**Who and why**
- A robotics institute tests planetary exploration on volcanic ground. Its own workshop builds two rovers a year for its field campaigns.
- The product is a battery-driven, wheeled exploration rover with a robot arm and a movable camera head.
- This is a premium research tool: performance comes before price, but nothing may need a large one-off outlay.

**Driving**
- Top speed 4 km/h; climbs 15° slopes with a full load.
- Every wheel stays loaded when any one stands 150 mm above the others.
- At least 180 mm free under the body.

**Working**
- The arm handles 1.5 kg up to 750 mm from its shoulder, and reaches the ground.
- It changes its own tools. Two tools ride along, and one holder stays free.
- A payload box with a 340 × 220 mm base, 5 kg full, rides on top.
- The cameras look all round and at least 60° up and down, and measure depth. Depth is also needed where the arm works.

**Size and mass**
- At most 1,300 × 900 × 1,100 mm with the arm folded, for the van.
- At most 45 kg with tools, without the box.

**Power and safety**
- Two hours' work at a mean of 200 W.
- Uses our field packs: 127 × 112 × 62 mm, 28.8 V, 208 Wh, 20 A, 1.4 kg.
- Packs change in the field with hand tools, while the computers keep running.
- A stop button and a radio stop cut power to all motion; the computers stay on.

**Environment and service**
- Sharp lava, abrasive ash and dust.
- A damaged wheel with its drives is exchanged in the field, without cutting or soldering wires.

The designer's answer:

**Four wheels that all stay on the ground**

The running gear may have to carry 50 kg: the 45 kg limit plus a full box. That is 490 N, or about 123 N a wheel. A rigid four-wheeled frame would lift a wheel on a 150 mm rock. A six-wheeled rocker chassis solves that, but adds two complete corners and their drives. I keep four wheels and hang them in pairs on a front and a rear bogie, each free to roll about the body's centre line. With a 570 mm track and ±20° of roll, one wheel can stand 2 × 285 × sin 20° = 195 mm above its partner.

Both bogies turn about the same line, so something must keep the body upright. A differential bar would average the two angles, but couldn't level the body. I give each bogie its own drive through two opposed springs. The springs soften bumps, and their twist tells me the torque.

On level ground the worst steady roll load is the loaded arm straight out to one side, which I estimate at 30 Nm. Two flat size 17 strain-wave gears, at 100:1 and 16 Nm each, hold 32 Nm. A motor torque of 0.23 Nm × 100 covers that with losses. But 2 Nm to spare is too little on an estimate: the roll load must be worked out from weighed parts, and the gears enlarged if it comes out higher. Each spring is 45 N/mm and sits 56 mm from the pivot, so 5° of twist gives about 24 Nm. They are fitted 5.2 mm short and move 4.9 mm. Free lengths vary by more than the 0.3 mm left, so the springs must be shimmed to keep either from going slack. Rubber buffers end the roll at 20°.

The wheels stand well ahead of the bearings that carry the pivot. The wheel line is at 393 mm from the rover's middle, the bulkhead bearing at 183.5 and the drive's bearing at 103.5. The bulkhead therefore carries 289.5 / 80 = 3.6 times the load on its two wheels. I make it 10 mm plate.

Each leg is a 28 × 25 mm carbon tube, bonded into 7075 ends. A 3 g bump on an average wheel of the 40 kg rover puts 294 N × 0.301 m = 89 Nm on the leg's root. Six M3 screws at 3.9 kN keep that 31 mm joint shut to 6 × 3.9 kN × (31² + 14²) / (8 × 31) = 109 Nm. That is the full preload of class 12.9; a fifth less, from scatter in tightening, leaves 87 Nm. The joint must get a wider seat.

**A corner that steers and drives**

Skid steering would save four drives. But with a 786 mm wheelbase and friction of 0.8, sliding the wheels sideways takes 154 Nm. That is 135 N of thrust from each wheel, when its grip is only 98 N. So all four wheels steer. The fork places the steering axis through the middle of the tread; turning on the spot under 150 N then takes about 0.8 × 150 × 0.134 / 4 = 4 Nm.

Wheel and steering use the same drive: a 38 mm frameless motor and a size 11 gear of 80:1, rated at 5 Nm and 11 Nm peak. On a 15° slope gravity asks 127 N × 0.113 m / 4 = 3.6 Nm a wheel. Rolling resistance, guessed at a tenth of the weight, adds 1.3 Nm. That makes 4.9 of the rated 5 Nm, before the seal's drag. At 570°/s the rim runs at 4.05 km/h and the motor at 7,600 rpm, below the gear's 8,500. Mean speed over a run has to stay near 1.8 km/h for the gear's sake.

Air tyres would puncture on lava. The tread is a 0.5 mm titanium band with twelve grousers and a toothed centre strip. It hangs on six fans of sprung 301 stainless loops. Grade 2 titanium suits the tread, which must bend and weld; the loops need spring strip.

Ash would wear a groove into a soft seal track, so each seal runs on a hardened 420 stainless ring behind a greased collar. Leg cables run inside the hollow bogie shaft and the tubes, then loop outside to the steering cap and the fork. That loop limits steering to ±95°.

**An arm that must not outweigh its joints**

I buy the six arm actuators complete with gear, sensors, driver and slip ring: three of 75 mm and three of 58 mm. Developing these for two rovers a year makes no sense. The upper arm is 410 mm and the forearm 207. With the cranked wrists lined up, a docked tool's flange is 410 + 207 + 129 + 111 = 857 mm out. There the payload alone asks 1.5 × 9.81 × 0.857 = 12.6 Nm. With the arm's own weight I estimate 28 Nm. The shoulder gives 12 Nm steadily and 30 at peak, so it manages only short lifts. It and the base joint must get actuators that hold the load steadily at 750 mm, and the arm a stronger 24 V supply, as the present six take 3 × 1.5 + 3 × 1 = 7.5 A of its 8 A. For the shoulder 28 Nm is enough, and for the base joint, whose lean of 40° grows to 55° on a 15° climb, 28 × sin 55° = 23 Nm with the arm out to one side; the elbow must be worked out with them. Mass at the shoulder lies on the rover's centre line, so it loads the rear wheels but causes no roll. Further out it would load the bogie drives, which have only 2 Nm spare.

This makes light outer links worth most. The upper arm is a carbon tube between milled 6061 knuckles. Forearm and wrists are sintered nylon with bonded aluminium ends, because screw heads and actuator seats need metal.

A gripper that holds every tool by its handle would let it twist. I use a dock: six spring fingers close behind the tool's collar and pull it onto a cone, and two unequal pins key it. The latch's lead screw pulls with 100 N and holds without power. A scraper and a shovel ride in holders with magnets, and a cup stays free.

**Body, head and power**

Two upright side plates, 128 mm apart, form a spine with floor, deck and cross plates. Packs lie low on each side; computers sit on trays above them, and twelve servo drives line the outer faces. A laid-up composite shell would need a mould for every panel, too much for two sets a year. The panels are 3 mm sintered nylon. Round metal pieces are turned, brackets and forks milled, and plates laser-cut, with drilling jigs but no moulds.

The head carries a stereo pair 90 mm apart and a colour camera. Pan turns ±180° and tilt ±90°, with the cables through hollow shafts. A second stereo pair looks back and 20° down, toward the arm's work.

Two packs give 416 Wh. Ideal diodes join them, so one can come out while the other feeds the computers. Button and radio relay open the same loop; its contactor drops the drive bus and switches off the arm's 24 V.

**Putting it together and taking it apart**

Floor, side plates and the bench-built bogie modules go first, then deck, electronics and shell. The four corners follow, then mast, cradle and arm. Packs and side panels go in last. A corner leaves after its steering cap is lifted, its plugs are parted and four M3 screws are undone. Three M4 screws free a side panel and two M3 a pack's door. One of the panel's screws lies under the payload box, so the box comes out first.

**Check against the brief**

What I say must change isn't in the model below yet. Its release waits for the brakes, the box's strap and longer cradle, the wider leg joints, the springs' shims, the rear lenses, the roll and slope torques, the actuators of the shoulder and the base joint with their supply, the arm's control limits and the institute's answer on the packs.

- Volume of two a year: met; no piece needs a mould. Cost: not costed.
- Size: met, about 1,120 × 770 × 940 mm with the arm folded. The parked shovel sets the width.
- Mass: met as drawn, at about 40 kg. The 5 kg left must also take the brakes, the stronger actuators and perhaps a third pack; to be confirmed on the scale.
- 4 km/h: met, at 4.05. 15° slope: enough rated torque isn't shown. If rolling resistance and seal drag measure over 1.4 Nm a wheel, the wheels need a larger gear; grip and sinkage in ash are to be tested.
- Wheel 150 mm high: the geometry allows 195; whether the bogie drives follow fast enough to keep every wheel loaded is to be tested. Ground clearance: met, about 215 mm under the arm's foot and about 238 under the belly.
- Box and 5 kg: it fits on nominal sizes only, with 341 × 223 mm between the cradle's rivet heads. Folding tolerance and paint can use up that 1 mm of length, so the cradle must be longer. Nothing latches it down, so its hold on rough ground is to be tested. A strap round box and cradle must keep it from falling on someone.
- Arm: reach met at 857 mm, with the ground 447 mm below the shoulder. At 750 mm it lifts 1.5 kg only briefly, on peak torque; as a steady hold this is missed. With the wrist fully cranked, axis 4 also needs its peak, so the control must keep the wrist straighter under a full load.
- Tools, free holder, camera angles and the head's depth: met by layout; docking is to be tested. Depth where the arm works isn't shown: the rear pair's axis meets level ground 443 / tan 20° = 1,217 mm away, but the arm reaches the ground only to about 730 mm. Lenses wide enough to see that must be chosen, or the pair dipped further.
- Two hours at 200 W: 2.08 h from new packs. Cold or aged packs will miss it; to be tested. A question to the institute: may a pack be changed within the two hours? If not, a third one, of 1.4 kg, needs a bay, and room for that is still to be found.
- Pack change and stop circuit: met by layout. Corner exchange: met.
- Dust and sharp lava: to be tested.

Weak spots remain. No axis has a brake: after a stop the drives short the motors, so on a slope the rover creeps, an unpowered arm sinks, and a body that is out of balance can lean over onto its buffers. The wheel, bogie and arm motors must get brakes that close when a stop cuts their power. These cost mass and current, the forks must make room for them behind the wheel motors, and on the arm they and any heavier elbow must be counted in the roll load that sizes the bogie gears. The rear wheels carry an estimated 130 N, so their leg joints start to open at about 2.8 g, sooner with a full box or less preload; they need the wider seat most. On a side slope the arm must stay close in; its control must limit the reach by the slope under the wheels, which the inertial unit and the bogies' roll and twist sensors give together.

design.py (build123d, millimetres) builds the pieces and their assembly, and ends with product, the parts list, where each made piece names the folder of its shop programs. Its other words: bodies: what moves as one, the first standing still; joins: how the copies of a body hold; joints: a tree, each at 0 in the pose drawn; stops: copies that meet at the end of a range; couples: gears, screws, belts and cables; rolls: how it runs on the floor; springs: their two ends; cables: drawn only; order: each copy with the way it comes from, and how far; show: about six seconds of the product at work; along: threaded on before the wire is fixed; bends: pressed aside as the other moves; carries: the load of its use; yearly: how many are made in a year; spec: the ratings, loads, sizes and flows of such a product; drives: what moves each axis; tools: tool points with their payload. Part 1 of 6:

FILE: design.py
"""Lightweight Rover Unit 2: four steered wheels on two sprung bogies, a pan-tilt camera head and a six-axis arm with a tool dock."""
import math
from functools import cache

from build123d import *


# ---- Chassis: +y is forward, +x the rover's right
TRACK, WHEELBASE, AXLE_Z = 570, 786, 113
BOGIE_Y, BOGIE_Z, BOGIE_SLOPE = 245, 462, 23
BOGIE_SWEEP = math.degrees(math.atan2(WHEELBASE / 2 - BOGIE_Y, TRACK / 2))
BOGIE_REACH = math.hypot(TRACK / 2, WHEELBASE / 2 - BOGIE_Y)
TUBE_D, TUBE_BORE, TUBE_FROM, TUBE_TO, SOCKET_D, GLUE_GAP, LEG_CABLE_D = 28, 25, 34, 296, 31, 0.2, 5.5
SOCKET_FROM, SOCKET_TO, TIP_FROM, TIP_TO, HORN_FROM = 22, 70, 256, 308, 278
# The horn from the tip's socket down to its sleeve: x and z of the middle, slope, reach below and above it, half width
HORN = [(-52, 347.5, 28, 16.5, 15.5, 16.5), (-36, 339, 46, 19.5, 18, 20), (-19, 328, 73, 27, 22, 24)]
SLEEVE_NOSE, CAP_ROOM_D, LEAD_WAY = (43, 37), 51, (14, 34)  # the sleeve reaches so far toward the tube, at its top and its foot
HUB_D, HUB_FROM, HUB_TO, HUB_MOUTH, HUB_BORE = 54, 216, 276, 44, 26
SOCKET_PCD, SOCKET_GRIP, SOCKET_BORE, SOCKET_TAP = 22, 8.5, 14, 8  # six screws draw each socket onto the floor of its seat
LEG_PIN, SPIGOT_PIN_R, SOCKET_PIN_AT, TIP_PIN_AT, LEG_CABLE_OFF, GROMMET_AT = 4, 11.5, 58, 266, 4.9, 297  # dowels clock each joint of a leg

# ---- Wheel
BAND_R, BAND_T, BAND_W, SCALLOP_R, SCALLOP_DEPTH, SEAM = 104, 0.5, 134, 47, 4, 0.2
GROUSERS, GROUSER_T, GROUSER_L, GROUSER_H, FOOT = 12, 0.8, 136, 5.2, 9
STRIP_T, STRIP_TEETH, TOOTH_GAP = 3, 96, 3.6
RIVET_HOLE, END_RIVET, SPOKE_RIVET = 2.6, 60, 6
SPOKES, SPOKE_T, LEAF_W, LEAF_SPLAY, SPOKE_LEAD, SPOKE_EYE = 6, 1.5, 6, (-35, 35, 0), 14, 7.6  # each of the six is a fan of three loops, listed from the hub outward

# ---- Platform drive, along z from its mounting face: 38 mm frameless motor, size 11 strain-wave gear
CASE_D, STATOR_D, PILOT_D, PILOT_L, SHIELD_T = 50, 38, 30, 5, 3
MOUNT_PCD, SPLINE_PCD, FLEX_PCD, CAP_PCD, ENCODER_PCD, SHIELD_PCD, SUNK_BELOW = 44, 35, 12, 65, 23, 43, 0.2
RING_BORE, RING_D, RING_W, RING_1, RING_2 = 45, 58, 7, 25.5, 37.5  # bearing 6809
OUT_D, OUT_FROM, OUT_TO, CAP_T, CAP_END, SEAL_D, SEAL_AT = 72, 20, 51, 3, 66, 55, 21.2
WEAR_BORE, WEAR_FROM, WEAR_TO, WEAR_PRESS = 48, 18, 25.3, 0.04  # hardened ring under the seal's lip
GUARD_D, GUARD_BORE, GUARD_FROM = 56, 50.6, 12  # collar ahead of the seal: its long, narrow gap is packed with grease
SPLINE_D, SPLINE_TOP, CLAMP_T, FLEX_END, WHEEL_MID, LEAD_R = 40, 44.5, 1.5, 63, 41, 11.3
NOSE_D, NOSE_FLAT, NOSE_END, GENERATOR_END, SHIM_T, WAVE_T = 5, 2.1, 40.5, 43, 0.3, 0.5
PLAY, PRINT_PLAY, TIGHT, SEAT = 0.05, 0.2, 0.02, 0.01  # SEAT: interference of a bearing in its housing
# Gear ratio, rated and peak torque of each kind of drive
PLATFORM_GEAR, BOGIE_GEAR, HEAD_GEAR = (80, 5, 11), (100, 16, 37), (100, 2, 4.8)

# ---- Fork and steering: x runs inboard from the steering axis
STEER_Z, SLEEVE_D, SLEEVE_FROM, SLEEVE_TO, STEER_CAP_D, STEER_CAP_H, STEER_CAP_SEAT, CAP_SCREW_R = 311, 55, 297, 315, 47, 14, 4.5, 19.5
FORK_TOP, FORK_HEAD = STEER_Z - OUT_FROM, STEER_Z - OUT_TO
FORK_W, FORK_OUT, FORK_IN, FORK_R, FORK_ARM_Z, KNEE_Z, FORK_SLANT = 42, 116, 88, 34, 266, 192, 16
FOOT_X, FOOT_Z, FOOT_TOP, FOOT_SEAT, AXLE_PILOT, CHANNEL_W, COVER_FROM, COVER_SCREW_Y, LEAD_IN_X = 64, 90, 139, 74, 16, 22, 76, 16, 70
CHANNEL_R, TOP_CHANNEL_DEPTH, SIDE_CHANNELS = 7, 21, [(225, 160, 22), (129, 66, 37)]  # middle, length, depth
TOP_CHANNEL = (87, 0, 90, CHANNEL_W, CHANNEL_R)
COVER_T, COVER_PAD_T, COVER_LAP, LEAD_IN_D = 4.5, 2.5, 6, 10
NECK_BORE, NECK_LIP, DRAIN_D, DRAIN_X = 12, 4, 3.2, 81.5  # seat of the axle's grommet, and the channel's drain
NECK_FLANGE, NECK_STEP, NECK_WAIST, NECK_ROOM, AXLE_PCD = 5, (42, 13), 32, 11, 24  # the neck steps down from the motor to the fork: flange, diameter and end of the step, waist
PLUG_ROOM_D, PLUG_ROOM = 28, 15  # in the neck, for the encoder's plug and the bend of its wires
STEER_MAGNET, STEER_SENSOR, STEER_SENSOR_R, SENSOR_LEAD_Z, SENSOR_LEAD_D = (53, 63, 2), (8, 5), 31, 321, 2.2  # angle sensor on the output
MOTOR_PLUG, MOTOR_PLUG_AT, SENSOR_PLUG, SENSOR_PLUG_X, LEAD_SLOT_W = (3.8, 6, 14), (10, 0, 322.5), (2, 3.6, 10), -10.5, 4  # under the steering cap: bore, diameter, length

# ---- Series-elastic bogie drive, along y
DRIVE_Y, BULKHEAD_Y, PLATE_T, CARRIER_END, CARRIER_T, CARRIER_PCD, CARRIER_D = 50, 180, 10, 212, 5, 76, 44
# Its drive, along z from the mounting face: 38 mm motor with a long stack, flat size 17 strain-wave gear
BIG_CASE_D, BIG_CASE_FROM, BIG_CASE_TO, BIG_CASE_PCD, BIG_STATOR_END = 74, 28, 40, 67, 25
BIG_SPLINE_D, BIG_SPLINE_W, BIG_SPLINE_PCD, BIG_BOSS_D, BIG_FLEX_PCD, BIG_FLEX_END = 60, 5, 54, 27, 19, 52
BIG_RING_AT, FLANGE_FROM, FLANGE_TO, YOKE_PILOT = 50, 58, 64, 2
YOKE_L, YOKE_D, YOKE_BORE, YOKE_STOP, YOKE_DEEP, YOKE_EXIT, YOKE_EXIT_DROP = 50, 86, 56, 40, 66, 17, 16
YOKE_Y = DRIVE_Y + FLANGE_TO
CARRIER_Y = YOKE_Y + YOKE_L
SHAFT_D, SHAFT_BORE, PIVOT_D, PIVOT_W = 25, 16, 37, 10  # bearing 3805
LEVER_T, LEVER_W, LEVER_HUB, SPRING_ARM, SPRING_TWIST = 16, 10, 37, 56, 5
BOGIE_RANGE, BUFFER_ARM, BUFFER_BORE, BUFFER_D, BUFFER_PIN = 20, 92, 9.7, 14, (10, 45)
LEVER_Y, INNER_BEARING_Y = CARRIER_Y - YOKE_PILOT - 1 - LEVER_T, CARRIER_Y - 1
HEXAGON, HEXAGON_R, SLIT, PINCH_Y, PINCH_SEAT, PINCH_LUGS, PINCH_NOTCH = 22, 4, 3, 13, 10.5, (30, 39), 5.2  # the lever is pinched onto a hexagon
SPRING_D, SPRING_WIRE, SPRING_FITTED, SPRING_FREE, SPRING_COILS = 18, 3, 32, 37.2, 5.5  # 45 N/mm: 24 Nm at full twist

# ---- Frame
SPINE, SIDE_T, FLOOR_Z, FLOOR_T, DECK_Z, DECK_T, FLOOR_Y, DECK_Y = 64, 4, 243, 6, 532, 8, 140, 160
SIDE_X, DECK_TOP, FLOOR_TOP = SPINE + SIDE_T, DECK_Z + DECK_T, FLOOR_Z + FLOOR_T
DECK_POCKETS, DECK_POCKET_W, DECK_POCKET_R, DECK_POCKET_DEPTH = [(-103, 90), (0, 70)], 100, 10, 5  # middle and length of each; they lighten the deck from below
DRIVE_PLATE_SCREWS, BULKHEAD_SCREWS, BULKHEAD_Z, EDGE_SCREW_X, HEAD_LEAD_Z = (275, 355, 440), (400, 485), (368, 511), 45, 508
CABLE_WINDOW, CABLE_WINDOW_AT, GUARD_T = (96, 44, 10), (120, 444), 1
TRAY_Z, TRAY_T, TRAY_W, TRAY_L, TRAY_SCREW_Z, TRAY_SCREWS, TRAY_SLOT = 380, 2, 165, 294, 400, (-140, 38.5, 140), (84, 90)
SERVO, SERVO_PITCH, SERVO_Z = (50, 62, 15), 54, 500
SERVO_BUS, SERVO_FIELDBUS, SERVO_MOTOR, SERVO_SENSOR = (6, 16), (14, 0), (-8, -16), (10, -16)  # sockets, all on its outer face; the first two in pairs, in and out
BATTERY, BATTERY_X, BATTERY_PAD, BATTERY_SOCKET_Z = (62, 127, 112), 106, (100, 20, 3), 78  # pack size BB-2590, on its side with its socket to the rear
SWITCH_AT, SWITCH_D, SWITCH_L = (40, -18), 20, 24
POWER_BOARD, POWER_BOARD_AT, BOARD_POST = (130, 90), (163, -100), 8
POWER_SOCKETS = {"right pack": (-48, 30), "left pack": (-48, 8), "converter": (-48, -12), "contactor": (42, -7), "right drives": (46, -32), "left drives": (32, -32), "resistor": (18, -32),
                 "button": (-48, -34), "radio": (-38, -34), "coil": (-28, -34), "packs": (24, 39)}

# ---- Shell. A row for each crease: height, half width at the seam, half length, corner radius, crown of the side
SHELL = [(240, 152, 160, 30, 3), (297, 229, 184, 45, 7), (396, 274, 217, 55, 8), (445, 273, 219, 55, 8), (490, 243, 207, 55, 7), (525, 190, 186, 45, 5), (543, 116, 166, 30, 2)]
SHELL_T, SHELL_SEAM, SHELL_GAP, SEAM_LIP, SEAM_LIP_FROM = 3, 108, 1, 6, (104, 262)
VENT_X, VENT_Z, VENT, VENT_FLOOR, FAN_PITCH = 140, 394, (66, 58), 200, 40
SCOOP, SCOOP_DEPTH = [(80, 430, 8), (80, 378, 10), (100, 355, 10), (185, 355, 24), (226, 392, 20), (244, 398, 3), (244, 424, 3)], 5
BELLY_SLOT, BELLY_PITCH = (12, 16, 10), 24
TOP_SCREW_X, TOP_SCREW_Y, BELLY_SCREW_X, BELLY_SCREW_Y, DRIVER_HOLE = 76, 152, 118, (70, 126), 10
NOSE_SCREW_X, NOSE_SCREW_Z, NOSE_PORT = 50, (420, 474), (0, 345)
EDGE_STRIP, EDGE_STRIP_X, EDGE_STRIP_PITCH = (13, 36, 1), 76, 22
BRIDGE_AT, BRIDGE_TILT, BRIDGE_T, BRIDGE_W, BRIDGE_FOOT, BRIDGE_LEG, BRIDGE_RISE, BRIDGE_ARCH, BRIDGE_R = (193, 521), 42, 1.5, 32, 17, 17, 62, 16, 2  # its feet lie at that y and z
BRIDGE_SLOT, BRIDGE_SLOT_PITCH, LEG_WINDOW = (10, 20), 23, (8, 14)
NOSE_LEADS, NOSE_LEAD_PORT = (-44, 517), (16, 10)  # cables pass over the bulkhead
BOX, BOX_Y, BOX_Z, BOX_WALL, BOX_RIM, BOX_LUG_PITCH, BOX_PORT = (144, 144, 54), 315, 452, 3, 7, 36, (44, 58)
BOX_RIB, BOX_RIB_GAPS, BOX_RIB_GAP, BOX_BACK, LID_PANEL = (6.5, 8), (18, 34), 6, (4, 0.8), (134, 134, 3)  # rib of three blocks on each side, seams of the back and the lid
BOX_POSTS, BOX_POST_D, BOX_POST_L = [(-2, 392), (-30, 392), (-12, 408)], 12, BOX_Y - BULKHEAD_Y - PLATE_T  # under the bogie's hub

# ---- Mast and head
MAST_Y, MAST_D, MAST_BORE, MAST_TOP, MAST_FLANGE, MAST_PCD, MAST_SCREW_Z = 140, 40, 33, 698, 6, 52, 690
NECK_TOP, PAN_Z, YOKE_BASE_Z, YOKE_BASE_H, YOKE_BASE_D, YOKE_BASE_W = 793, 796, 794, 23, 84, 38
NECK_D, NECK_WAIST_D, NECK_WAIST_Z, NECK_STUDS_Z, YOKE_FLOOR, YOKE_BOSS_D, YOKE_NOTCH, YOKE_NOTCH_H = 62, 36, 724, 742, 3, 27, (9, 6, 2), 6
TILT_Z, TILT_ANGLE, CHEEK_X, CHEEK_T, CHEEK_R, CHEEK_KNEE, CHEEK_SLANT, CHEEK_PCD = 888, -10, 78, 14, 23, 44, 8, 30
# Head sections from back to front: y, half width at the eaves and at the jaw, height of the eaves, the crown, the jaw and the chin
HEAD = [(-52, 69, 66, 34, 37, -27, -30), (-30, 72, 66, 36, 43, -38, -42), (-4, 74, 64, 36, 45, -45, -53), (24, 74, 62, 33, 40, -48, -56), (52, 72, 58, 27, 28, -41, -45)]
HEAD_BACK, HEAD_CORNER, FACE_Y, FACE_CURVE, EAVES_R, JAW_R, HEAD_EDGE = (39, -50), (76, -25), 50, 8, 4, 9, 2.5  # from above: the back's half width and y, where its bevel ends, the face and its sweep
CROWN, CROWN_SCREWS, VISOR_Y, VISOR_BEVEL, BROW_H, BROW_W, LENS_HOLE = (66, 37, 4), (42, -15, 31), 54, 2, 1.5, 2.5, 28  # the crown's half width, front edge and corner
HEAD_T, BASELINE, STEREO_Z, COLOUR_Z, CAMERA_PITCH = 2, 90, -18, 1, 22
BAR_Y, BAR_T, BAR_TOP, BAR_LOW, BAR_HALF, PIN_EAR_X = 26, 6, 22, -32, 60, -62
# Head drive, along z from its mounting face: 25 mm frameless motor, size 8 strain-wave gear, hollow shaft
SMALL_CASE_D, SMALL_STATOR_D, SMALL_PILOT_D, SMALL_MOUNT_PCD, SMALL_SPLINE_PCD, SMALL_FLEX_PCD = 40, 25, 24, 33, 25.5, 10
SMALL_RING_BORE, SMALL_RING_D, SMALL_RING_W, SMALL_RING_AT, SMALL_SPLINE_AT, SMALL_FLEX_END, SMALL_END = 35, 44, 5, 16, 26, 46, 53  # bearing 6707
TILT_X, SMALL_LEAD, LINER_D, LINER_BORE = CHEEK_X - SMALL_END, -10, 6, 5.5
SMALL_ENCODER_D, ROTOR_TRACK, OUTPUT_TRACK = 17, (-4.3, -3), (-6, -4.7)
LINER_END, STEADY_D, STEADY_W, STEADY_LIP, MOUNT_T, LEAD_HOLE = -11.5, 13, 5, 10, 12.5, 3.2  # a bearing 686 in the drive's mount steadies the liner's end

# ---- Deck fittings
BALL_D, TAG, TAG_T, TAG_LEAN, TAG_Z, MARKER_Z, MARKER_T = 25, 92, 1.5, 30, 589, DECK_TOP + MAST_FLANGE, 5
HIGH_BALLS = [((80, 188), (102, 188)), ((-80, 188), (-102, 188)), ((0, 95), (0, 76))]  # post, ball
HIGH_BALL_Z, LOW_BALLS, REAR_BALL = 695, [(145, 156), (-145, 156)], (16, 64, 614)
MARKER_COLLAR, MARKER_RING, MARKER_ARM, POST_W, TAG_BACK = (64, 72, 566), (82, 587), (548, 564), (15, 11), 70  # bore, diameter, top; diameter, top; an arm's underside and top; a post's foot and head
TAGS = [(0, 222, 0), (102, 111, -120), (-102, 111, 120)]  # middle of the lower edge, bearing
STOP_AT, STOP_Z, STOP_LEAD, STOP_LEAD_Z, STOP_PANEL, ANTENNA_AT, ANTENNA_THREAD = (84, 68), 565, (50, 92), 554, 3, (-54, 212), (6.35, 9)  # SMA, 1/4-36
MARKER_FEET, BALL_STUD, ANTENNA_Z, LANYARD_AT, LANYARD_H = [(48, 72)], 8, 557, (-42, 243, 531), 6
CRADLE_Y, CRADLE_L, CRADLE_W, CRADLE_Z, CRADLE_T, CRADLE_WALL = -144, 348, 230, 552, 2, 61
FUNNEL_BAND, FUNNEL_H, FUNNEL_FLARE, FUNNEL_GAP = 18, 24, 18, 0.1
CRADLE_FEET = [(x, y) for x in (-60, 60) for y in (-150, -15)]
RAIL_Y, RAIL_Z, RAIL_L, RAIL_SCREWS = -249, 325, 182, (24, 122, 146, 172)
CUP_AT, CUP_AXIS, CUP_MOUTH, CUP_D, CUP_DEPTH, HOLDER_T = (168, -286, 502), (0.6, -0.8, 1), 98, (76, 68), 72, 3
TOOL_AT, TOOL_AXIS = (290, -263, 478), (0.35, -0.8, 0.5)
# The right holder's levels: z, middle, width, depth, bevel of its corners
TOOL_HOLDER = [(345, (256, -249), 62, 34, 4), (385, (258, -249), 62, 38, 4), (392, (264, -250), 74, 50, 12), (432, (272, -253), 88, 58, 16), (454, (277, -256), 108, 68, 20)]
SHOVEL_AT, SHOVEL_BEND, SHOVEL_T, SHOVEL_R = (-331, -244, 424), 33, 3, 4
SHOVEL_BOX, SHOVEL_BOX_AT, SHOVEL_BOX_TURN = (116, 36, 40), (-352, -241, 352), (18, -16)
REAR_CAMERA_AT, REAR_CAMERA_DIP, REAR_CAMERA, REAR_BASELINE = (232, -440, 443), 20, (116, 62, 52), 56
STRUT_SCREWS = [(-352, 304), (-326, 312)]

# ---- Arm
ARM_FOOT, ARM_LEAN, ARM_POSE = (0, -276, 236), 40, (4, -59, 155, 66, 184, 0)
BASE_L, SHOULDER_L, UPPER_L, FOREARM_L, FOREARM_OFFSET, WRIST_L, WRIST_BEND = 157, 119, 410, 207, -11, 43, 60
LARGE, SMALL = (74.5, 81, 83), (58, 63.5, 65)  # actuator, seat of the joint ring, link
COLLAR_L, RING_HALF, JOINT_GAP, ARM_SCREW_AT, RING_ROOM, SEAT_LEDGE = 11, 10, 0.4, 5.5, 4.2, 2.5
THROAT_D = LARGE[0] - 2 * SEAT_LEDGE
FOREARM_T, WRIST_T = 4.5, 3  # walls
END_FLANGE, END_TO, END_STEP, END_WALL, END_KEY = 12.5, 24.5, 4, 1.2, (5, 4)  # metal end of a nylon link: its flange, spigot and key notch
ARM_PLATE_AT, ARM_FLANGE_T, ARM_COLLAR_H, ARM_PCD, ARM_PLATE_SCREWS, BASE_SEAM, BASE_SPIGOT = 114, 6, 18, 94, (-40, 36), 118, (76.8, 10)
# Sections of the milled links, along the link: distance, x of the widest line, reach to +x and to -x, half width
SHOULDER = [(10, 0, 41.5, 41.5, 41.5), (30, -6, 36, 36, 40), (51, -16, 24, 27, 37.5), (73, -21, 15.5, 23, 37.5), (97, -17, 26, 29, 40.2), (119, -15, 38, 31, 41.5)]
KNUCKLE = [(0, 16, 36, 38, 41.5), (18, 19, 33, 28, 39.5), (38, 26, 25, 20, 33), (55, 31, 19.5, 18.2, 29.2), (70, 32, 18, 18, 28)]
ARM_TUBE_T, ARM_TUBE_LAP, ARM_SPIGOT_T, SHOULDER_RELIEF, KNUCKLE_RELIEF = 1.5, 25, 1.5, 49, 54  # the reliefs are flat round the joint ring, to that radius
# Inside them: a dome's undercut, the end of its straight and its rise; the shoulder's hollow (x, half sizes, from, to) and its cable way (x, sizes, depth)
SHOULDER_DOME, KNUCKLE_DOME, UNDERCUT_D, UNDERCUT_FROM, KNUCKLE_WAY_FROM = (21, 23.5, 20.3), (23, 26, 23.8), 78, 13, 21
SHOULDER_STEPS, SHOULDER_WAY = [(-4.5, 35, 38, 15, 26), (-9.5, 29, 35, 26, 37), (-15, 22.5, 32, 37, 48)], (-22.5, 20, 36, 94)
# The forearm's dome, and its sections: distance, middle across, thickness, width
FOREARM_DOME = 41
FOREARM = [(0, -23, 24, 68), (40, -25, 29, 62), (80, -21, 38, 48), (120, -17, 43, 46), (160, -13, 53, 54), (195, -11, 64, 64)]
DOCK_D, DOCK_WALL, DOCK_FLOOR, DOCK_END, DOCK_LID, DOCK_MOUTH, DOCK_PCD = 100, 1.5, 15.5, 75.5, 2.5, 58.2, 88
DOCK_SEAM, DOCK_BACK_PCD = 15, 80
# Inside the dock
DOCK_SEAT, SPIDER_T, CONE_D, CONE_TIP, CONE_H, CONE_LAND, CONE_PCD, STUB_TOP = 69, 4, 44, 32, 22, 3, 22, 42
LIP_FROM, LIP_TO, LIP_R, MOUTH_R = 75, 77, 1, 8  # the mouth is a hexagon, with a rounded lip square to each finger
KEY_PINS, KEY_SHANK, KEY_H, KEY_GAP = (4, 5), 6, 7, 0.03
FINGERS, FINGER_T, FINGER_W, FINGER_SPLAY, HOOK_SLOPE, FINGER_PCD, FINGER_PLATE_Z, FINGER_PLATE_T = 6, 0.5, 12, 18, 40, 36, 57, 4
LATCH_POST, LATCH_PITCH, LATCH_STROKE = 6, 48, 11

LEG_PLUG, ARM_PLUG, THIN_PLUG, POWER_CABLE_D = (5.6, 9, 28), (6.1, 11, 28), (3.1, 5.4, 18), 7  # inline plugs: bore, diameter, length

CLEAR = {2: 2.4, 2.5: 2.9, 3: 3.4, 4: 4.5, 5: 5.5}  # ISO 273 clearance holes
PILOT, LEAD_IN, BUSH_D = 2.3, 0.5, 12  # hole for 2.9 tapping screws in nylon; chamfer of a seat; hole for a cable bush
UP, DOWN, RIGHT, LEFT, AHEAD, BACK = (0, 0, 1), (0, 0, -1), (1, 0, 0), (-1, 0, 0), (0, 1, 0), (0, -1, 0)
TO_RIGHT, TO_LEFT = Rot(0, 90, 0), Rot(0, -90, 0)
ON_FLOOR = (Align.CENTER, Align.CENTER, Align.MIN)


# ================================================================ Modelling helpers
def sin(angle):
    return math.sin(math.radians(angle))


def cos(angle):
    return math.cos(math.radians(angle))


def tan(angle):
    return math.tan(math.radians(angle))


def spot(at, out=UP):
    """The place of a screw or hole; its z points out of the work."""
    return Plane(at, z_dir=out).location


def circle_of(count, pcd, z=0, start=0, out=UP):
    return [spot((pcd / 2 * cos(a), pcd / 2 * sin(a), z), out) for a in (start + 360 * k / count for k in range(count))]


def radial(count, r, z, start=0):
    return [spot((r * cos(a), r * sin(a), z), (cos(a), sin(a), 0)) for a in (start + 360 * k / count for k in range(count))]


def lifted(spots, height):
    return [s * Pos(0, 0, height) for s in spots]


def within(frame, spots):
    """The same places, as seen from a piece that stands at frame."""
    return [frame.inverse() * s for s in spots]


def holes(spots, d, depth):
    """Holes into the work, or out of it where depth is negative."""
    with Locations(*lifted(spots, -depth / 2)):
        Cylinder(d / 2, abs(depth), mode=Mode.SUBTRACT)


def lead_in(place, d):
    with Locations(place):
        Cone(d / 2 - LEAD_IN, d / 2 + LEAD_IN, 2 * LEAD_IN, align=(Align.CENTER, Align.CENTER, Align.MAX), mode=Mode.SUBTRACT)


def bosses(spots, d, height):
    with Locations(*lifted(spots, height / 2)):
        Cylinder(d / 2, abs(height))


def outline(corners, plane=Plane.XY):
    """A polygon; a third number rounds that corner."""
    with BuildSketch(plane) as sketch:
        turn = sum(a[0] * b[1] - a[1] * b[0] for a, b in zip(corners, [*corners[1:], corners[0]]))
        Polygon(*[c[:2] for c in (corners if turn > 0 else corners[::-1])], align=None)
        for corner in corners:
            if len(corner) > 2:
                fillet(sketch.vertices().sort_by_distance((*corner[:2], 0))[0], corner[2])
    return sketch.sketch


def half_section(corners):
    """The section of a round piece from (diameter, z) corners; a third number chamfers that corner."""
    points = [Vector(c[0] / 2, c[1]) for c in corners]
    cut = []
    for k, (corner, p) in enumerate(zip(corners, points)):
        cut += [p + (points[(k + n) % len(points)] - p).normalized() * corner[2] for n in (-1, 1)] if len(corner) > 2 else [p]
    return outline([(p.X, p.Y) for p in cut], Plane.XZ)


def ring_section(bore, d, z0, z1):
    return half_section([(bore, z0), (d, z0), (d, z1), (bore, z1)])


def fold_planes(t, path):
    """A bent strip is a list of flat lengths and (angle, inside radius) bends, from the origin along +X. Gives the underside's frame at the start of each, and at the end."""
    frames = [Location()]
    for item in path:
        if isinstance(item, tuple):
            centre = item[1] + t if item[0] > 0 else -item[1]
            frames.append(frames[-1] * Pos(0, 0, centre) * Rot(0, -item[0], 0) * Pos(0, 0, -centre))
        else:
            frames.append(frames[-1] * Pos(item, 0, 0))
    return frames


def folded(t, path):
    """The section of that strip."""
    frames = fold_planes(t, path)
    point = lambda frame, z: ((p := (frame * Pos(0, 0, z)).position).X, p.Z)
    with BuildSketch(Plane.XZ) as sketch:
        with BuildLine():
            for z in (0, t):
                for item, a, b in zip(path, frames, frames[1:]):
                    if isinstance(item, tuple):
                        ThreePointArc(point(a, z), point(a * fold_planes(t, [(item[0] / 2, item[1])])[1], z), point(b, z))
                    else:
                        Line(point(a, z), point(b, z))
            for frame in (frames[0], frames[-1]):
                Line(point(frame, 0), point(frame, t))
        make_face()
    return sketch.sketch


def on_flat(t, path, index, points):
    """Places on the upper face of one flat of a strip."""
    return [fold_planes(t, path)[index] * Pos(s, y, t) for s, y in points]


def rounded(plane, w, h, r, at=((0, 0),)):
    with BuildSketch(plane) as sketch:
        with Locations(*at):
            RectangleRounded(w, h, r)
    return sketch.sketch


def disc(plane, d):
    with BuildSketch(plane) as sketch:
        Circle(d / 2)
    return sketch.sketch


def across_y(y):
    """A plane square to y, with the rover's x and z; its normal points back."""
    return Plane.XZ.offset(-y)


# ================================================================ Standard parts
HEADS = {"ISO4762": {2: (3.8, 2), 2.5: (4.5, 2.5), 3: (5.5, 3), 4: (7, 4), 5: (8.5, 5)}, "ISO7380": {2.5: (4.7, 1.3), 3: (5.7, 1.65), 4: (7.6, 2.2), 5: (9.5, 2.75)}, "ISO7045": {2: (4, 1.6)}, "TAPPING": {2.9: (5.5, 2.4)}}
SUNK_D = {2: 4.48, 3: 6.72}  # ISO 10642


@cache
def make_screw(kind, d, length):
    with BuildPart() as screw:
        if kind == "ISO10642":
            revolve(half_section([(0, -length), (d, -length), (d, (d - SUNK_D[d]) / 2), (SUNK_D[d], 0), (0, 0)]), Axis.Z)
        else:
            head, high = HEADS[kind][d]
            revolve(half_section([(0, -length), (d, -length), (d, 0), (head, 0), (head, high, high * (0.1 if kind == "ISO4762" else 0.7)), (0, high)]), Axis.Z)
    return screw.part


@cache
def make_hexagon_screw(length):
    with BuildPart() as screw:
        with BuildSketch():
            RegularPolygon(5.5 / 2, 6, major_radius=False)  # ISO 4017 M3
        extrude(amount=2)
        extrude(disc(Plane.XY, 3), -length)
    return screw.part


@cache
def make_nut():
    with BuildPart() as nut:
        with BuildSketch():
            RegularPolygon(5.5 / 2, 6, major_radius=False)  # ISO 4032 M3
            Circle(1.5, mode=Mode.SUBTRACT)
        extrude(amount=2.4)
    return nut.part


@cache
def make_bush(d, length):
    """A nylon lining for a cable's hole."""
    with BuildPart() as bush:
        revolve(half_section([(d - 1.6, -length), (d, -length), (d, 0), (d + 1.6, 0), (d + 1.6, 0.8), (d - 1.6, 0.8)]), Axis.Z)
    return bush.part


@cache
def make_rivet(grip):
    with BuildPart() as rivet:
        revolve(half_section([(0, -grip - 1.5), (3, -grip - 1), (4.4, -grip), (2.5, -grip), (2.5, 0), (4.4, 0), (3, 1), (0, 1.5)]), Axis.Z)
    return rivet.part


@cache
def make_round(bore, d, z0, z1):
    """A plain bought ring, disc or pin."""
    with BuildPart() as ring:
        revolve(ring_section(bore, d, z0, z1), Axis.Z)
    return ring.part


def make_inline_plug(bore, d, length):
    return make_round(bore, d, -length / 2, length / 2)


# Bore, parting of the two rings, outside, width (ISO 15)
BEARINGS = {"686": (6, 8.2, 13, 5), "688": (8, 10.6, 16, 5), "3805": (SHAFT_D, 28.8, PIVOT_D, PIVOT_W), "6707": (35, 40.5, 44, 5), "6809": (45, 51.5, 58, 7)}


def make_inner_ring(size):
    bore, parting, _, width = BEARINGS[size]
    return make_round(bore, parting, 0, width)


def make_outer_ring(size):
    _, parting, d, width = BEARINGS[size]
    return make_round(parting + 0.1, d, 0, width)


# ================================================================ Platform drive, eight alike
MOUNT_SCREWS = circle_of(4, MOUNT_PCD, 0, 45, DOWN)
SHIELD_SCREWS = circle_of(2, SHIELD_PCD, 0, 0, DOWN)
SPLINE_SCREWS = circle_of(6, SPLINE_PCD, RING_2)
FLEX_SCREWS = circle_of(6, FLEX_PCD, FLEX_END)
CAP_SCREWS = circle_of(4, CAP_PCD, OUT_TO, 45)
ENCODER_SCREWS = circle_of(2, ENCODER_PCD, -PILOT_L, 0, DOWN)
ROTOR_SEATS = [(6, -0.3, 5), (8, 27, 32.5), (NOSE_D - 0.02, 35, NOSE_END)]  # diameter, from, to: two bearings and the wave generator
NOSE_SCREW = [spot((0, 0, GENERATOR_END))]
OUTPUT_BORE = [(RING_D, OUT_TO, 0.5), (RING_D, RING_1), (SEAL_D, RING_1, 0.3), (SEAL_D, SEAL_AT), (GUARD_BORE, SEAL_AT)]  # bearing seats, seal seat, grit guard


@cache
def make_motor_housing():
    with BuildPart() as housing:
        revolve(half_section([(STATOR_D + PLAY, SHIELD_T, 0.5), (CASE_D, SHIELD_T, 0.3), (CASE_D, WEAR_FROM), (WEAR_BORE + WEAR_PRESS, WEAR_FROM),
                              (WEAR_BORE + WEAR_PRESS, RING_1, 0.3), (RING_BORE, RING_1), (RING_BORE, SPLINE_TOP - 0.2, 0.5), (SPLINE_D + PLAY, SPLINE_TOP - 0.2, 0.3), (SPLINE_D + PLAY, RING_2),
                              (30, RING_2), (30, 34), (13.5, 34), (13.5, 32), (16 - SEAT, 32), (16 - SEAT, 27, 0.4), (34, 27), (34, 22), (STATOR_D + PLAY, 22)]), Axis.Z)
        holes(lifted(MOUNT_SCREWS, -SHIELD_T), 3, 11)
        holes(lifted(SHIELD_SCREWS, -SHIELD_T), 2, 7)
        holes(SPLINE_SCREWS, 2.5, 7)
    return housing.part


@cache
def make_wear_ring(stock=0):
    """The seal's track: hardened, plunge-ground and pressed on up to its shoulder. stock: what the lathe leaves for grinding."""
    with BuildPart() as ring:
        revolve(half_section([(WEAR_BORE - stock, WEAR_FROM, 0.2 + stock / 2), (CASE_D + stock, WEAR_FROM), (CASE_D + stock, WEAR_TO, 0.4 + stock / 2), (WEAR_BORE - stock, WEAR_TO)]), Axis.Z)
    return ring.part


@cache
def make_end_shield():
    """Two screws draw it onto the housing at once, so that the wave washer preloads the rotor's bearings while the retaining compound sets, and the motor stays shut off its mount."""
    with BuildPart() as shield:
        revolve(half_section([(16, -PILOT_L), (PILOT_D - PLAY, -PILOT_L, 0.5), (PILOT_D - PLAY, 0), (CASE_D, 0, 0.3), (CASE_D, SHIELD_T, 0.3), (STATOR_D, SHIELD_T), (STATOR_D, 5, 0.4),
                              (13.03, 5, 0.3), (13.03, -WAVE_T), (10, -WAVE_T), (10, -2), (16, -2)]), Axis.Z)
        holes(MOUNT_SCREWS, CLEAR[3], SHIELD_T)
        with Locations(*SHIELD_SCREWS):
            CounterSinkHole(CLEAR[2] / 2, SUNK_D[2] / 2 + SUNK_BELOW, SHIELD_T, 90)
        holes(ENCODER_SCREWS, 2, 7)
        holes([spot((0, LEAD_R, 5))], 4.5, 5 + PILOT_L)  # motor leads, sealed in with silicone
    return shield.part


@cache
def make_rotor_shaft(stock=0):
    """stock: what the lathe leaves on the three ground seats. The wave generator slides onto the nose; a flat drives it and a screw holds it."""
    with BuildPart() as shaft:
        (rear, rear_from, rear_to), (front, front_from, front_to), (nose, nose_from, nose_to) = [(d + stock, *span) for d, *span in ROTOR_SEATS]
        revolve(half_section([(0, rear_from), (rear, rear_from, 0.3 + stock / 2), (rear, rear_to), (8, rear_to), (8, 8), (12 - PLAY, 8, 0.5), (12 - PLAY, 21), (14, 21), (14, 23), (10, 23), (10, front_from),
                              (front, front_from), (front, front_to, 0.3 + stock / 2), (7, front_to), (7, nose_from), (nose, nose_from), (nose, nose_to, 0.4 + stock / 2), (0, nose_to)]), Axis.Z)
        if not stock:
            with Locations((NOSE_FLAT, 0, nose_from)):
                Box(NOSE_D, NOSE_D, nose_to - nose_from, align=(Align.MIN, Align.CENTER, Align.MIN), mode=Mode.SUBTRACT)
            holes([spot((0, 0, nose_to))], 2.5, 6)
    return shaft.part


@cache
def make_circular_spline():
    with BuildPart() as spline:
        revolve(ring_section(28.4, SPLINE_D, RING_2, SPLINE_TOP), Axis.Z)
        holes(SPLINE_SCREWS, CLEAR[2.5], -RING_W)
    return spline.part


@cache
def make_wave_generator(d):
    with BuildPart() as generator:
        revolve(half_section([(CLEAR[2.5], 35), (11, 35), (11, 38), (d, 38), (d, GENERATOR_END), (CLEAR[2.5], GENERATOR_END)]), Axis.Z)
        with BuildSketch(Plane.XY.offset(35)):
            Circle(NOSE_D / 2)
            split(bisect_by=Plane.YZ.offset(NOSE_FLAT + 0.02), keep=Keep.BOTTOM)
        extrude(amount=NOSE_END + 0.3 - 35, mode=Mode.SUBTRACT)
    return generator.part


@cache
def make_flexspline():
    with BuildPart() as cup:
        revolve(half_section([(27.2, 38), (28.3, 38), (28.3, 58), (18, 58), (18, FLEX_END), (6, FLEX_END), (6, 57), (27.2, 57)]), Axis.Z)
        holes(FLEX_SCREWS, 3, 6)
    return cup.part


@cache
def make_clamp_ring():
    with BuildPart() as ring:
        extrude(disc(Plane.XY, CASE_D - 1), CLAMP_T)
        holes([spot((0, 0, 0))], 29, -CLAMP_T)
        holes(lifted(SPLINE_SCREWS, -RING_2), CLEAR[2.5], -CLAMP_T)
    return ring.part


@cache
def make_bearing_spacer():
    with BuildPart() as spacer:
        revolve(ring_section(54, RING_D - 0.1, RING_1 + RING_W, RING_2), Axis.Z)
    return spacer.part


@cache
def make_inner_spacer():
    """Lapped to the measured stack, so that the clamp ring seats on the circular spline and nips the inner rings together."""
    with BuildPart() as spacer:
        revolve(ring_section(RING_BORE + PLAY, CASE_D - 1, RING_1 + RING_W, RING_2), Axis.Z)
    return spacer.part


@cache
def make_output_hub():
    with BuildPart() as hub:
        revolve(half_section([(GUARD_BORE, GUARD_FROM), (GUARD_D, GUARD_FROM, 1), (GUARD_D, OUT_FROM), (OUT_D, OUT_FROM, 2), (OUT_D, OUT_TO, 0.3), *OUTPUT_BORE]), Axis.Z)
        holes(CAP_SCREWS, 3, 10)
        holes(radial(SPOKES, OUT_D / 2, WHEEL_MID + SPOKE_RIVET), 3, 8)
    return hub.part


@cache
def make_output_cap():
    """It seats on the hub; a shim under its spigot, peeled to the measured gap, sets the bearings' preload."""
    with BuildPart() as cap:
        revolve(half_section([(54, SPLINE_TOP + SHIM_T), (RING_D - PLAY, SPLINE_TOP + SHIM_T, 0.4), (RING_D - PLAY, OUT_TO), (OUT_D, OUT_TO), (OUT_D, OUT_TO + CAP_T, 0.5), (36, OUT_TO + CAP_T), (36, CAP_END, 1.5),
                              (0, CAP_END), (0, FLEX_END), (18 + PLAY, FLEX_END), (18 + PLAY, 61, 0.4), (31, 61), (31, OUT_TO), (54, OUT_TO)]), Axis.Z)
        holes(CAP_SCREWS, CLEAR[3], -CAP_T)
        holes(FLEX_SCREWS, CLEAR[3], FLEX_END - CAP_END)
    return cap.part


ENCODER_D, ENCODER_FLAT, ENCODER_T = 29, 8.5, 1


@cache
def make_encoder_board():
    with BuildPart() as board:
        extrude(disc(Plane.XY, ENCODER_D), ENCODER_T)
        split(bisect_by=across_y(ENCODER_FLAT), keep=Keep.TOP)
        holes(circle_of(2, ENCODER_PCD), 2.2, -ENCODER_T)
    return board.part


# ================================================================ Wheel: titanium sheet on leaf spokes
BAND = [(360 - math.degrees(SEAM / BAND_R), BAND_R - BAND_T)]
GROUSER = [FOOT, (90, GROUSER_T), GROUSER_H - 2 * GROUSER_T]
SPOKE_STACK = len(LEAF_SPLAY) * SPOKE_T
SPOKE_R = (BAND_R - BAND_T - PLAY - OUT_D / 2 - SPOKE_STACK - SPOKE_T) / 2
SPOKE = [FOOT / 2 + SPOKE_LEAD, (180, SPOKE_R), SPOKE_LEAD + FOOT / 2]
GROUSER_ANGLES = [360 * k / GROUSERS for k in range(GROUSERS)]
BAND_PLACE = Rot(0, 0, 180 / GROUSERS) * Plane((BAND_R, 0, 0), x_dir=AHEAD, z_dir=LEFT).location


def on_tread(angle, z):
    """A place on the tread: x round it, y along the axle, z outward."""
    return Rot(0, 0, angle) * Plane((BAND_R, 0, z), x_dir=AHEAD, z_dir=RIGHT).location


END_RIVETS = [on_tread(a, side * END_RIVET) for a in GROUSER_ANGLES for side in (-1, 1)]
SPOKE_RIVETS = [on_tread(a, side * SPOKE_RIVET) for a in GROUSER_ANGLES[::GROUSERS // SPOKES] for side in (-1, 1)]


@cache
def make_tread_band():
    with BuildPart() as band:
        revolve(outline([(-BAND_W / 2, 0), (BAND_W / 2, 0), (BAND_W / 2, BAND_T), (-BAND_W / 2, BAND_T)], Plane.YZ), Axis((0, 0, BAND_R), BACK), BAND[0][0])
        with BuildSketch(Plane.XY.offset(1)) as scallops:
            with GridLocations(0, BAND_W + 2 * (SCALLOP_R - SCALLOP_DEPTH), 1, 2):
                Circle(SCALLOP_R)
            Rectangle(SCALLOP_R, BAND_W + 1, mode=Mode.INTERSECT)
        for place in within(BAND_PLACE, [on_tread(a + 180 / GROUSERS, 0) for a in GROUSER_ANGLES]):
            extrude(place * scallops.sketch, -5, mode=Mode.SUBTRACT)
        holes(within(BAND_PLACE, lifted(END_RIVETS + SPOKE_RIVETS, 1)), RIVET_HOLE, 3)
    return band.part


@cache
def make_grouser():
    with BuildPart() as grouser:
        extrude(folded(GROUSER_T, GROUSER), GROUSER_L / 2, both=True)
        holes(on_flat(GROUSER_T, GROUSER, 0, [(FOOT / 2, side * y) for y in (END_RIVET, SPOKE_RIVET) for side in (-1, 1)]), RIVET_HOLE, GROUSER_T)
    return grouser.part


@cache
def make_centre_strip():
    """Each grouser passes through a notch, with its blade under a tooth."""
    with BuildPart() as strip:
        blade = FOOT / 2 + 1.5 * GROUSER_T
        with BuildSketch():
            Circle(AXLE_Z)
            Circle(BAND_R + 0.05, mode=Mode.SUBTRACT)
            with PolarLocations(AXLE_Z, STRIP_TEETH, math.degrees(blade / BAND_R) + 180 / STRIP_TEETH):
                Circle(TOOTH_GAP / 2, mode=Mode.SUBTRACT)
            with PolarLocations(BAND_R, GROUSERS):
                with Locations((0, GROUSER_T)):
                    Rectangle(2 * GROUSER_T + 0.6, FOOT + 2 * GROUSER_T + 0.6, mode=Mode.SUBTRACT)
                with Locations((0, blade - GROUSER_T / 2)):
                    Rectangle(2 * GROUSER_H + 0.6, 2 * GROUSER_T + 0.6, mode=Mode.SUBTRACT)
        extrude(amount=STRIP_T)
    return strip.part


@cache
def make_spoke():
    """A loop of strip. The ends of three are stacked under one screw at the hub and one rivet at the tread."""
    with BuildPart() as spoke:
        extrude(folded(SPOKE_T, SPOKE), LEAF_W / 2, both=True)
        fillet(spoke.edges().group_by(Axis.X)[0].filter_by(Axis.Z), 2)
        screw, rivet = on_flat(SPOKE_T, SPOKE, 0, [(FOOT / 2, 0)]), on_flat(SPOKE_T, SPOKE, 2, [(SPOKE_LEAD, 0)])
        bosses(screw + rivet, SPOKE_EYE, -SPOKE_T)
        holes(screw, CLEAR[3], SPOKE_T)
        holes(rivet, RIVET_HOLE, SPOKE_T)
    return spoke.part


# ================================================================ Fork and steering
STEER_DRIVE = Plane((0, 0, STEER_Z), x_dir=RIGHT, z_dir=DOWN).location
WHEEL_DRIVE = Plane((WHEEL_MID, 0, AXLE_Z), x_dir=AHEAD, z_dir=LEFT).location
AXLE_SCREWS = circle_of(4, AXLE_PCD, WHEEL_MID - FOOT_X, 45, DOWN)
FORK_COVER_T, KNEE_R = 1.5, 40
KNEE_TANGENT = KNEE_R * tan(FORK_SLANT / 2)
FORK_COVER = [FORK_OUT - FORK_R - COVER_FROM, (-90, FORK_R), FORK_TOP - FORK_R - KNEE_Z - KNEE_TANGENT, (-FORK_SLANT, KNEE_R), 97]
FORK_COVER_PLACE = Pos(COVER_FROM, 0, FORK_TOP)
FORK_COVER_SCREWS = on_flat(FORK_COVER_T, FORK_COVER, 2, [(20, side * COVER_SCREW_Y) for side in (-1, 1)]) + on_flat(FORK_COVER_T, FORK_COVER, 4, [(s, side * COVER_SCREW_Y) for s in (36, 70) for side in (-1, 1)])
TOP_COVER_SCREWS = [spot((LEAD_IN_X, side * COVER_SCREW_Y, FORK_TOP)) for side in (-1, 1)]
STEER_CAP_SCREWS = circle_of(2, 2 * CAP_SCREW_R, SLEEVE_TO, 90)

def fork_plan(z, length):
    """The round head and the arm that leaves it, from above."""
    with BuildSketch(Plane.XY.offset(z)) as plan:
        Circle(OUT_D / 2)
        Rectangle(length, FORK_W, align=(Align.MIN, Align.CENTER))
        fillet(plan.vertices().filter_by_position(Axis.X, 20, OUT_D / 2 - 1), 20)
    return plan.sketch


@cache
def make_fork():
    with BuildPart() as fork:
        heel = FORK_OUT - (KNEE_Z - FOOT_Z) * tan(FORK_SLANT)
        extrude(outline([(-OUT_D, FORK_TOP), (FORK_OUT, FORK_TOP, FORK_R), (FORK_OUT, KNEE_Z, KNEE_R), (heel, FOOT_Z), (FOOT_X, FOOT_Z), (FOOT_X, FOOT_TOP, 20), (FORK_IN, KNEE_Z + 6, 20),
                         (FORK_IN, FORK_ARM_Z, 12), (54, FORK_ARM_Z, 12), (42, FORK_HEAD), (-OUT_D, FORK_HEAD)], Plane.XZ), OUT_D, both=True)
        extrude(fork_plan(FOOT_Z - 1, FORK_OUT + 1), FORK_TOP, mode=Mode.INTERSECT)
        with BuildSketch(Plane.YZ.offset(FOOT_X - 1)):  # the foot is rounded about the axle
            with Locations((0, AXLE_Z)):
                Rectangle(FORK_W + 2, FORK_W, align=(Align.CENTER, Align.MAX))
                Circle(FORK_W / 2, mode=Mode.SUBTRACT)
        extrude(amount=FORK_OUT, mode=Mode.SUBTRACT)
        add(STEER_DRIVE * make_output_room(), mode=Mode.SUBTRACT)
        # Cable channel, under the covers
        extrude(rounded(Plane.XY.offset(FORK_TOP), *TOP_CHANNEL[2:], [TOP_CHANNEL[:2]]), -TOP_CHANNEL_DEPTH, mode=Mode.SUBTRACT)
        for z, length, depth in SIDE_CHANNELS:
            extrude(rounded(Plane.YZ.offset(FORK_OUT), CHANNEL_W, length, CHANNEL_R, [(0, z)]), -depth, mode=Mode.SUBTRACT)
        holes([spot((FORK_OUT, 0, AXLE_Z), RIGHT)], AXLE_PILOT, FORK_OUT - FOOT_X)
        holes([spot((DRAIN_X, 0, FOOT_Z), DOWN)], DRAIN_D, 9)
        axle_screws = [WHEEL_DRIVE * s for s in lifted(AXLE_SCREWS, FOOT_SEAT - FOOT_X)]
        holes(axle_screws, CLEAR[3], FOOT_SEAT - FOOT_X)
        holes(axle_screws, 6, -30)
        holes([STEER_DRIVE * s for s in CAP_SCREWS], 3, 10)
        holes([FORK_COVER_PLACE * s for s in lifted(FORK_COVER_SCREWS, -FORK_COVER_T)] + TOP_COVER_SCREWS, 2.5, 8)
    return fork.part


@cache
def make_output_room():
    """What a drive takes out of the fork's head."""
    with BuildPart() as room:
        revolve(half_section([(0, OUT_FROM), (0, OUT_TO), (RING_D + 2, OUT_TO), *OUTPUT_BORE, (GUARD_BORE, OUT_FROM)]), Axis.Z)
    return room.part


@cache
def make_axle_neck(milled=True):
    """Its flange is screwed to the motor, and its slim end to the fork."""
    with BuildPart() as neck:
        length, (step, step_end) = FOOT_X - WHEEL_MID, NECK_STEP
        revolve(half_section([(PILOT_D, 0, 0.4), (CASE_D, 0, 0.5), (CASE_D, -NECK_FLANGE, 0.5), (step, -NECK_FLANGE), (step, -step_end, 1), (NECK_WAIST, -step_end), (NECK_WAIST, -length, 0.5), (AXLE_PILOT - PLAY, -length),
                              (AXLE_PILOT - PLAY, -length - NECK_LIP, 0.5), (NECK_BORE, -length - NECK_LIP), (NECK_BORE, -PLUG_ROOM), (PLUG_ROOM_D, -PLUG_ROOM), (PLUG_ROOM_D, -NECK_ROOM), (PILOT_D, -NECK_ROOM)]), Axis.Z)
        holes(MOUNT_SCREWS, CLEAR[3], -NECK_FLANGE)
        holes(AXLE_SCREWS, 3, length - PLUG_ROOM)
        if milled:
            holes(lifted(MOUNT_SCREWS, NECK_FLANGE), 6, -length)
    return neck.part


@cache
def make_axle_grommet():
    """It grips the wheel's cable and shuts the motor's back off from the fork's channel."""
    with BuildPart() as grommet:
        revolve(half_section([(LEG_CABLE_D, -2 * NECK_LIP), (NECK_BORE, -2 * NECK_LIP, 1), (NECK_BORE, 0), (NECK_BORE + 3, 0), (NECK_BORE + 3, 1.5), (LEG_CABLE_D, 1.5)]), Axis.Z)
    return grommet.part


@cache
def make_fork_cover():
    with BuildPart() as cover:
        extrude(folded(FORK_COVER_T, FORK_COVER), FORK_W / 2 - 1, both=True)
        fillet(cover.faces().filter_by(lambda f: f.area < FORK_W * FORK_COVER_T).sort_by(Axis.Z)[0].edges().sort_by(SortBy.LENGTH)[:2], FORK_W / 2 - 2)
        holes(FORK_COVER_SCREWS, CLEAR[2.5], FORK_COVER_T)
    return cover.part


@cache
def make_steering_cover():
    """It laps over the fork cover's end, and both are bedded in silicone; its collar guards the steering drive's seal."""
    with BuildPart() as cover:
        extrude(fork_plan(FORK_TOP, COVER_FROM + COVER_LAP), COVER_T)
        chamfer(cover.faces().sort_by(Axis.Z)[-1].edges(), 1.2)
        with Locations((COVER_FROM - PRINT_PLAY, 0, FORK_TOP)):
            Box(2 * COVER_LAP, FORK_W - 2 + 2 * PRINT_PLAY, FORK_COVER_T + 0.1, align=(Align.MIN, Align.CENTER, Align.MIN), mode=Mode.SUBTRACT)
        bosses([spot((0, 0, FORK_TOP))], GUARD_D, SLEEVE_FROM - FORK_TOP - 0.5)
        extrude(rounded(Plane.XY.offset(FORK_TOP + COVER_T), 26, 22, 5, [(LEAD_IN_X - 5.8, 0)]), COVER_PAD_T, taper=15)
        holes([spot((0, 0, FORK_TOP))], GUARD_BORE + PRINT_PLAY, FORK_TOP - SLEEVE_FROM)
        holes([spot((0, 0, FORK_TOP))], STEER_MAGNET[1] + 0.6, -STEER_MAGNET[2] - 0.3)
        holes([spot((LEAD_IN_X, 0, FORK_TOP))], LEAD_IN_D, -COVER_T - COVER_PAD_T)
        holes(TOP_COVER_SCREWS, CLEAR[2.5], -5)
        holes(lifted(TOP_COVER_SCREWS, 3), 5.4, -2)
        holes(circle_of(4, OUT_D - 1, FORK_TOP + COVER_T, 45)[1:3], 5, COVER_T - 2)  # notches in the rim
    return cover.part


@cache
def make_cover_grommet():
    with BuildPart() as grommet:
        top = COVER_T + COVER_PAD_T
        revolve(half_section([(LEG_CABLE_D, 0), (LEAD_IN_D, 0, 0.5), (LEAD_IN_D, top), (LEAD_IN_D + 2, top), (LEAD_IN_D + 2, top + 1.5, 0.8), (LEG_CABLE_D, top + 1.5)]), Axis.Z)
    return grommet.part


def lead_slot(x, w):
    """Open below, so that the cap lifts off over the sensor's lead."""
    top = SENSOR_LEAD_Z + w / 2
    return outline([(-w / 2, SLEEVE_TO), (w / 2, SLEEVE_TO), (w / 2, top, 1.5), (-w / 2, top, 1.5)], Plane.YZ.offset(x))


@cache
def make_lead_grommet():
    with BuildPart() as grommet:
        extrude(lead_slot(1 - STEER_CAP_D / 2, LEAD_SLOT_W), 6)
        holes([spot((-STEER_CAP_D / 2, 0, SENSOR_LEAD_Z), LEFT)], 1.5, 9)
    return grommet.part


@cache
def make_steering_cap():
    """Two screws free it; it slides up the cable with its boot and bares the plugs of the motor, its encoder and the steering sensor."""
    with BuildPart() as cap:
        top = SLEEVE_TO + STEER_CAP_H
        revolve(half_section([(32, SLEEVE_TO), (STEER_CAP_D, SLEEVE_TO), (STEER_CAP_D - 1, top - 6), (STEER_CAP_D - 6, top - 2), (STEER_CAP_D - 14, top), (9, top), (9, top - 2), (28, top - 2), (32, top - 4)]), Axis.Z)
        holes(circle_of(4, MOUNT_PCD, SLEEVE_TO, 45), 6.5, -STEER_CAP_H)
        holes(STEER_CAP_SCREWS, CLEAR[2], -STEER_CAP_SEAT)
        holes(lifted(STEER_CAP_SCREWS, STEER_CAP_SEAT), 4.6, -STEER_CAP_H)
        extrude(lead_slot(-STEER_CAP_D / 2, LEAD_SLOT_W), 9, mode=Mode.SUBTRACT)
    return cap.part


@cache
def make_cable_boot():
    with BuildPart() as boot:
        revolve(half_section([(5.6, -2), (9, -2), (9, 0), (12, 0), (7.5, 20), (5.6, 20)]), Axis.Z)
    return boot.part


# ================================================================ Bogie. A leg's z runs down its tube from the hub's centre
def leg(side):
    return Pos(0, BOGIE_Y, BOGIE_Z) * Rot(0, 0, 90 - side * (90 - BOGIE_SWEEP)) * Rot(0, 90 + BOGIE_SLOPE, 0)


def socket_place(side):
    """Both sockets turn their dowel toward the body, where the hub's wall is thickest."""
    return leg(side) * Rot(0, 0, 90 + 90 * side)


TIP_LEG = Pos(-BOGIE_REACH, 0, BOGIE_Z) * Rot(0, 90 + BOGIE_SLOPE, 0)  # the tube, as seen from the steering axis
ALONG_BOGIE = Plane((0, 0, BOGIE_Z), x_dir=LEFT, z_dir=AHEAD).location  # z along the pivot, y up
PINCH_SCREW = spot((PINCH_SEAT, PINCH_Y, LEVER_Y + LEVER_T / 2), RIGHT)
CARRIER_SCREWS = circle_of(2, CARRIER_PCD, CARRIER_Y, 60) + circle_of(2, CARRIER_PCD, CARRIER_Y, 120)
SPIGOT_PIN = spot((0, SPIGOT_PIN_R, SOCKET_FROM))
SOCKET_SCREWS = [s for start in (-45, 0, 45) for s in circle_of(2, SOCKET_PCD, SOCKET_FROM, start)]
SOCKET_PIN, TIP_PIN = [spot((0, SOCKET_D / 2, z), AHEAD) for z in (SOCKET_PIN_AT, TIP_PIN_AT)]
STEER_SENSOR_AT = spot((-STEER_SENSOR_R, 0, SLEEVE_FROM), DOWN)
BUFFER_ANGLE = BOGIE_RANGE + math.degrees(math.asin((LEVER_W + BUFFER_D) / 2 / BUFFER_ARM))
BUFFERS = [(side * BUFFER_ARM * sin(BUFFER_ANGLE), -BUFFER_ARM * cos(BUFFER_ANGLE)) for side in (1, -1)]


def egg(plane, below, above, half):
    """Two half ellipses: below reaches along x."""
    with BuildSketch(plane) as sketch:
        with BuildLine():
            EllipticalCenterArc((0, 0), below, half, start_angle=-90, arc_size=180)
            EllipticalCenterArc((0, 0), above, half, start_angle=90, arc_size=180)
        make_face()
    return sketch.sketch


@cache
def bogie_tip_body():
    """The socket flares and bends down into the steering sleeve; its back is swept away, so that the cables come out beside the cap."""
    r, side = SOCKET_D / 2, lambda down, along: ((p := (TIP_LEG * Pos(down, 0, along)).position).X, p.Z)
    sleeve = [egg(Plane((0, 0, z), x_dir=LEFT, z_dir=DOWN), nose, SLEEVE_D / 2, SLEEVE_D / 2) for z, nose in zip((SLEEVE_TO, SLEEVE_FROM), SLEEVE_NOSE)]
    with BuildPart() as horn:
        rows = [egg(Plane(Pos(x, 0, z) * Rot(0, 90 + slope, 0)), *sizes) for x, z, slope, *sizes in HORN]
        loft([egg(Plane(TIP_LEG).offset(HORN_FROM), r, r, r), *rows, sleeve[0]])
        extrude(outline([side(-r - 8, TIP_TO - 5), (*side(r - 6, TIP_TO - 4), 22), (9, SLEEVE_TO - 2), (SLEEVE_D, SLEEVE_TO - 2), (SLEEVE_D, SLEEVE_TO + 70)], Plane.XZ), SLEEVE_D, both=True, mode=Mode.SUBTRACT)
    with BuildPart() as body:
        add(horn.part)
        loft(sleeve, ruled=True)
        extrude(egg(Plane(TIP_LEG).offset(TIP_FROM), r, r, r), HORN_FROM - TIP_FROM)
    return body.part


def cap_room():
    """Round the steering cap, with a bay for the sensor's lead."""
    with BuildSketch(Plane.XY.offset(SLEEVE_TO)) as room:
        Circle(CAP_ROOM_D / 2)
        SlotOverall(2 * LEAD_WAY[1], LEAD_WAY[0])
        Rectangle(SLEEVE_D, SLEEVE_D + 2, align=(Align.MIN, Align.CENTER))
    return room.sketch
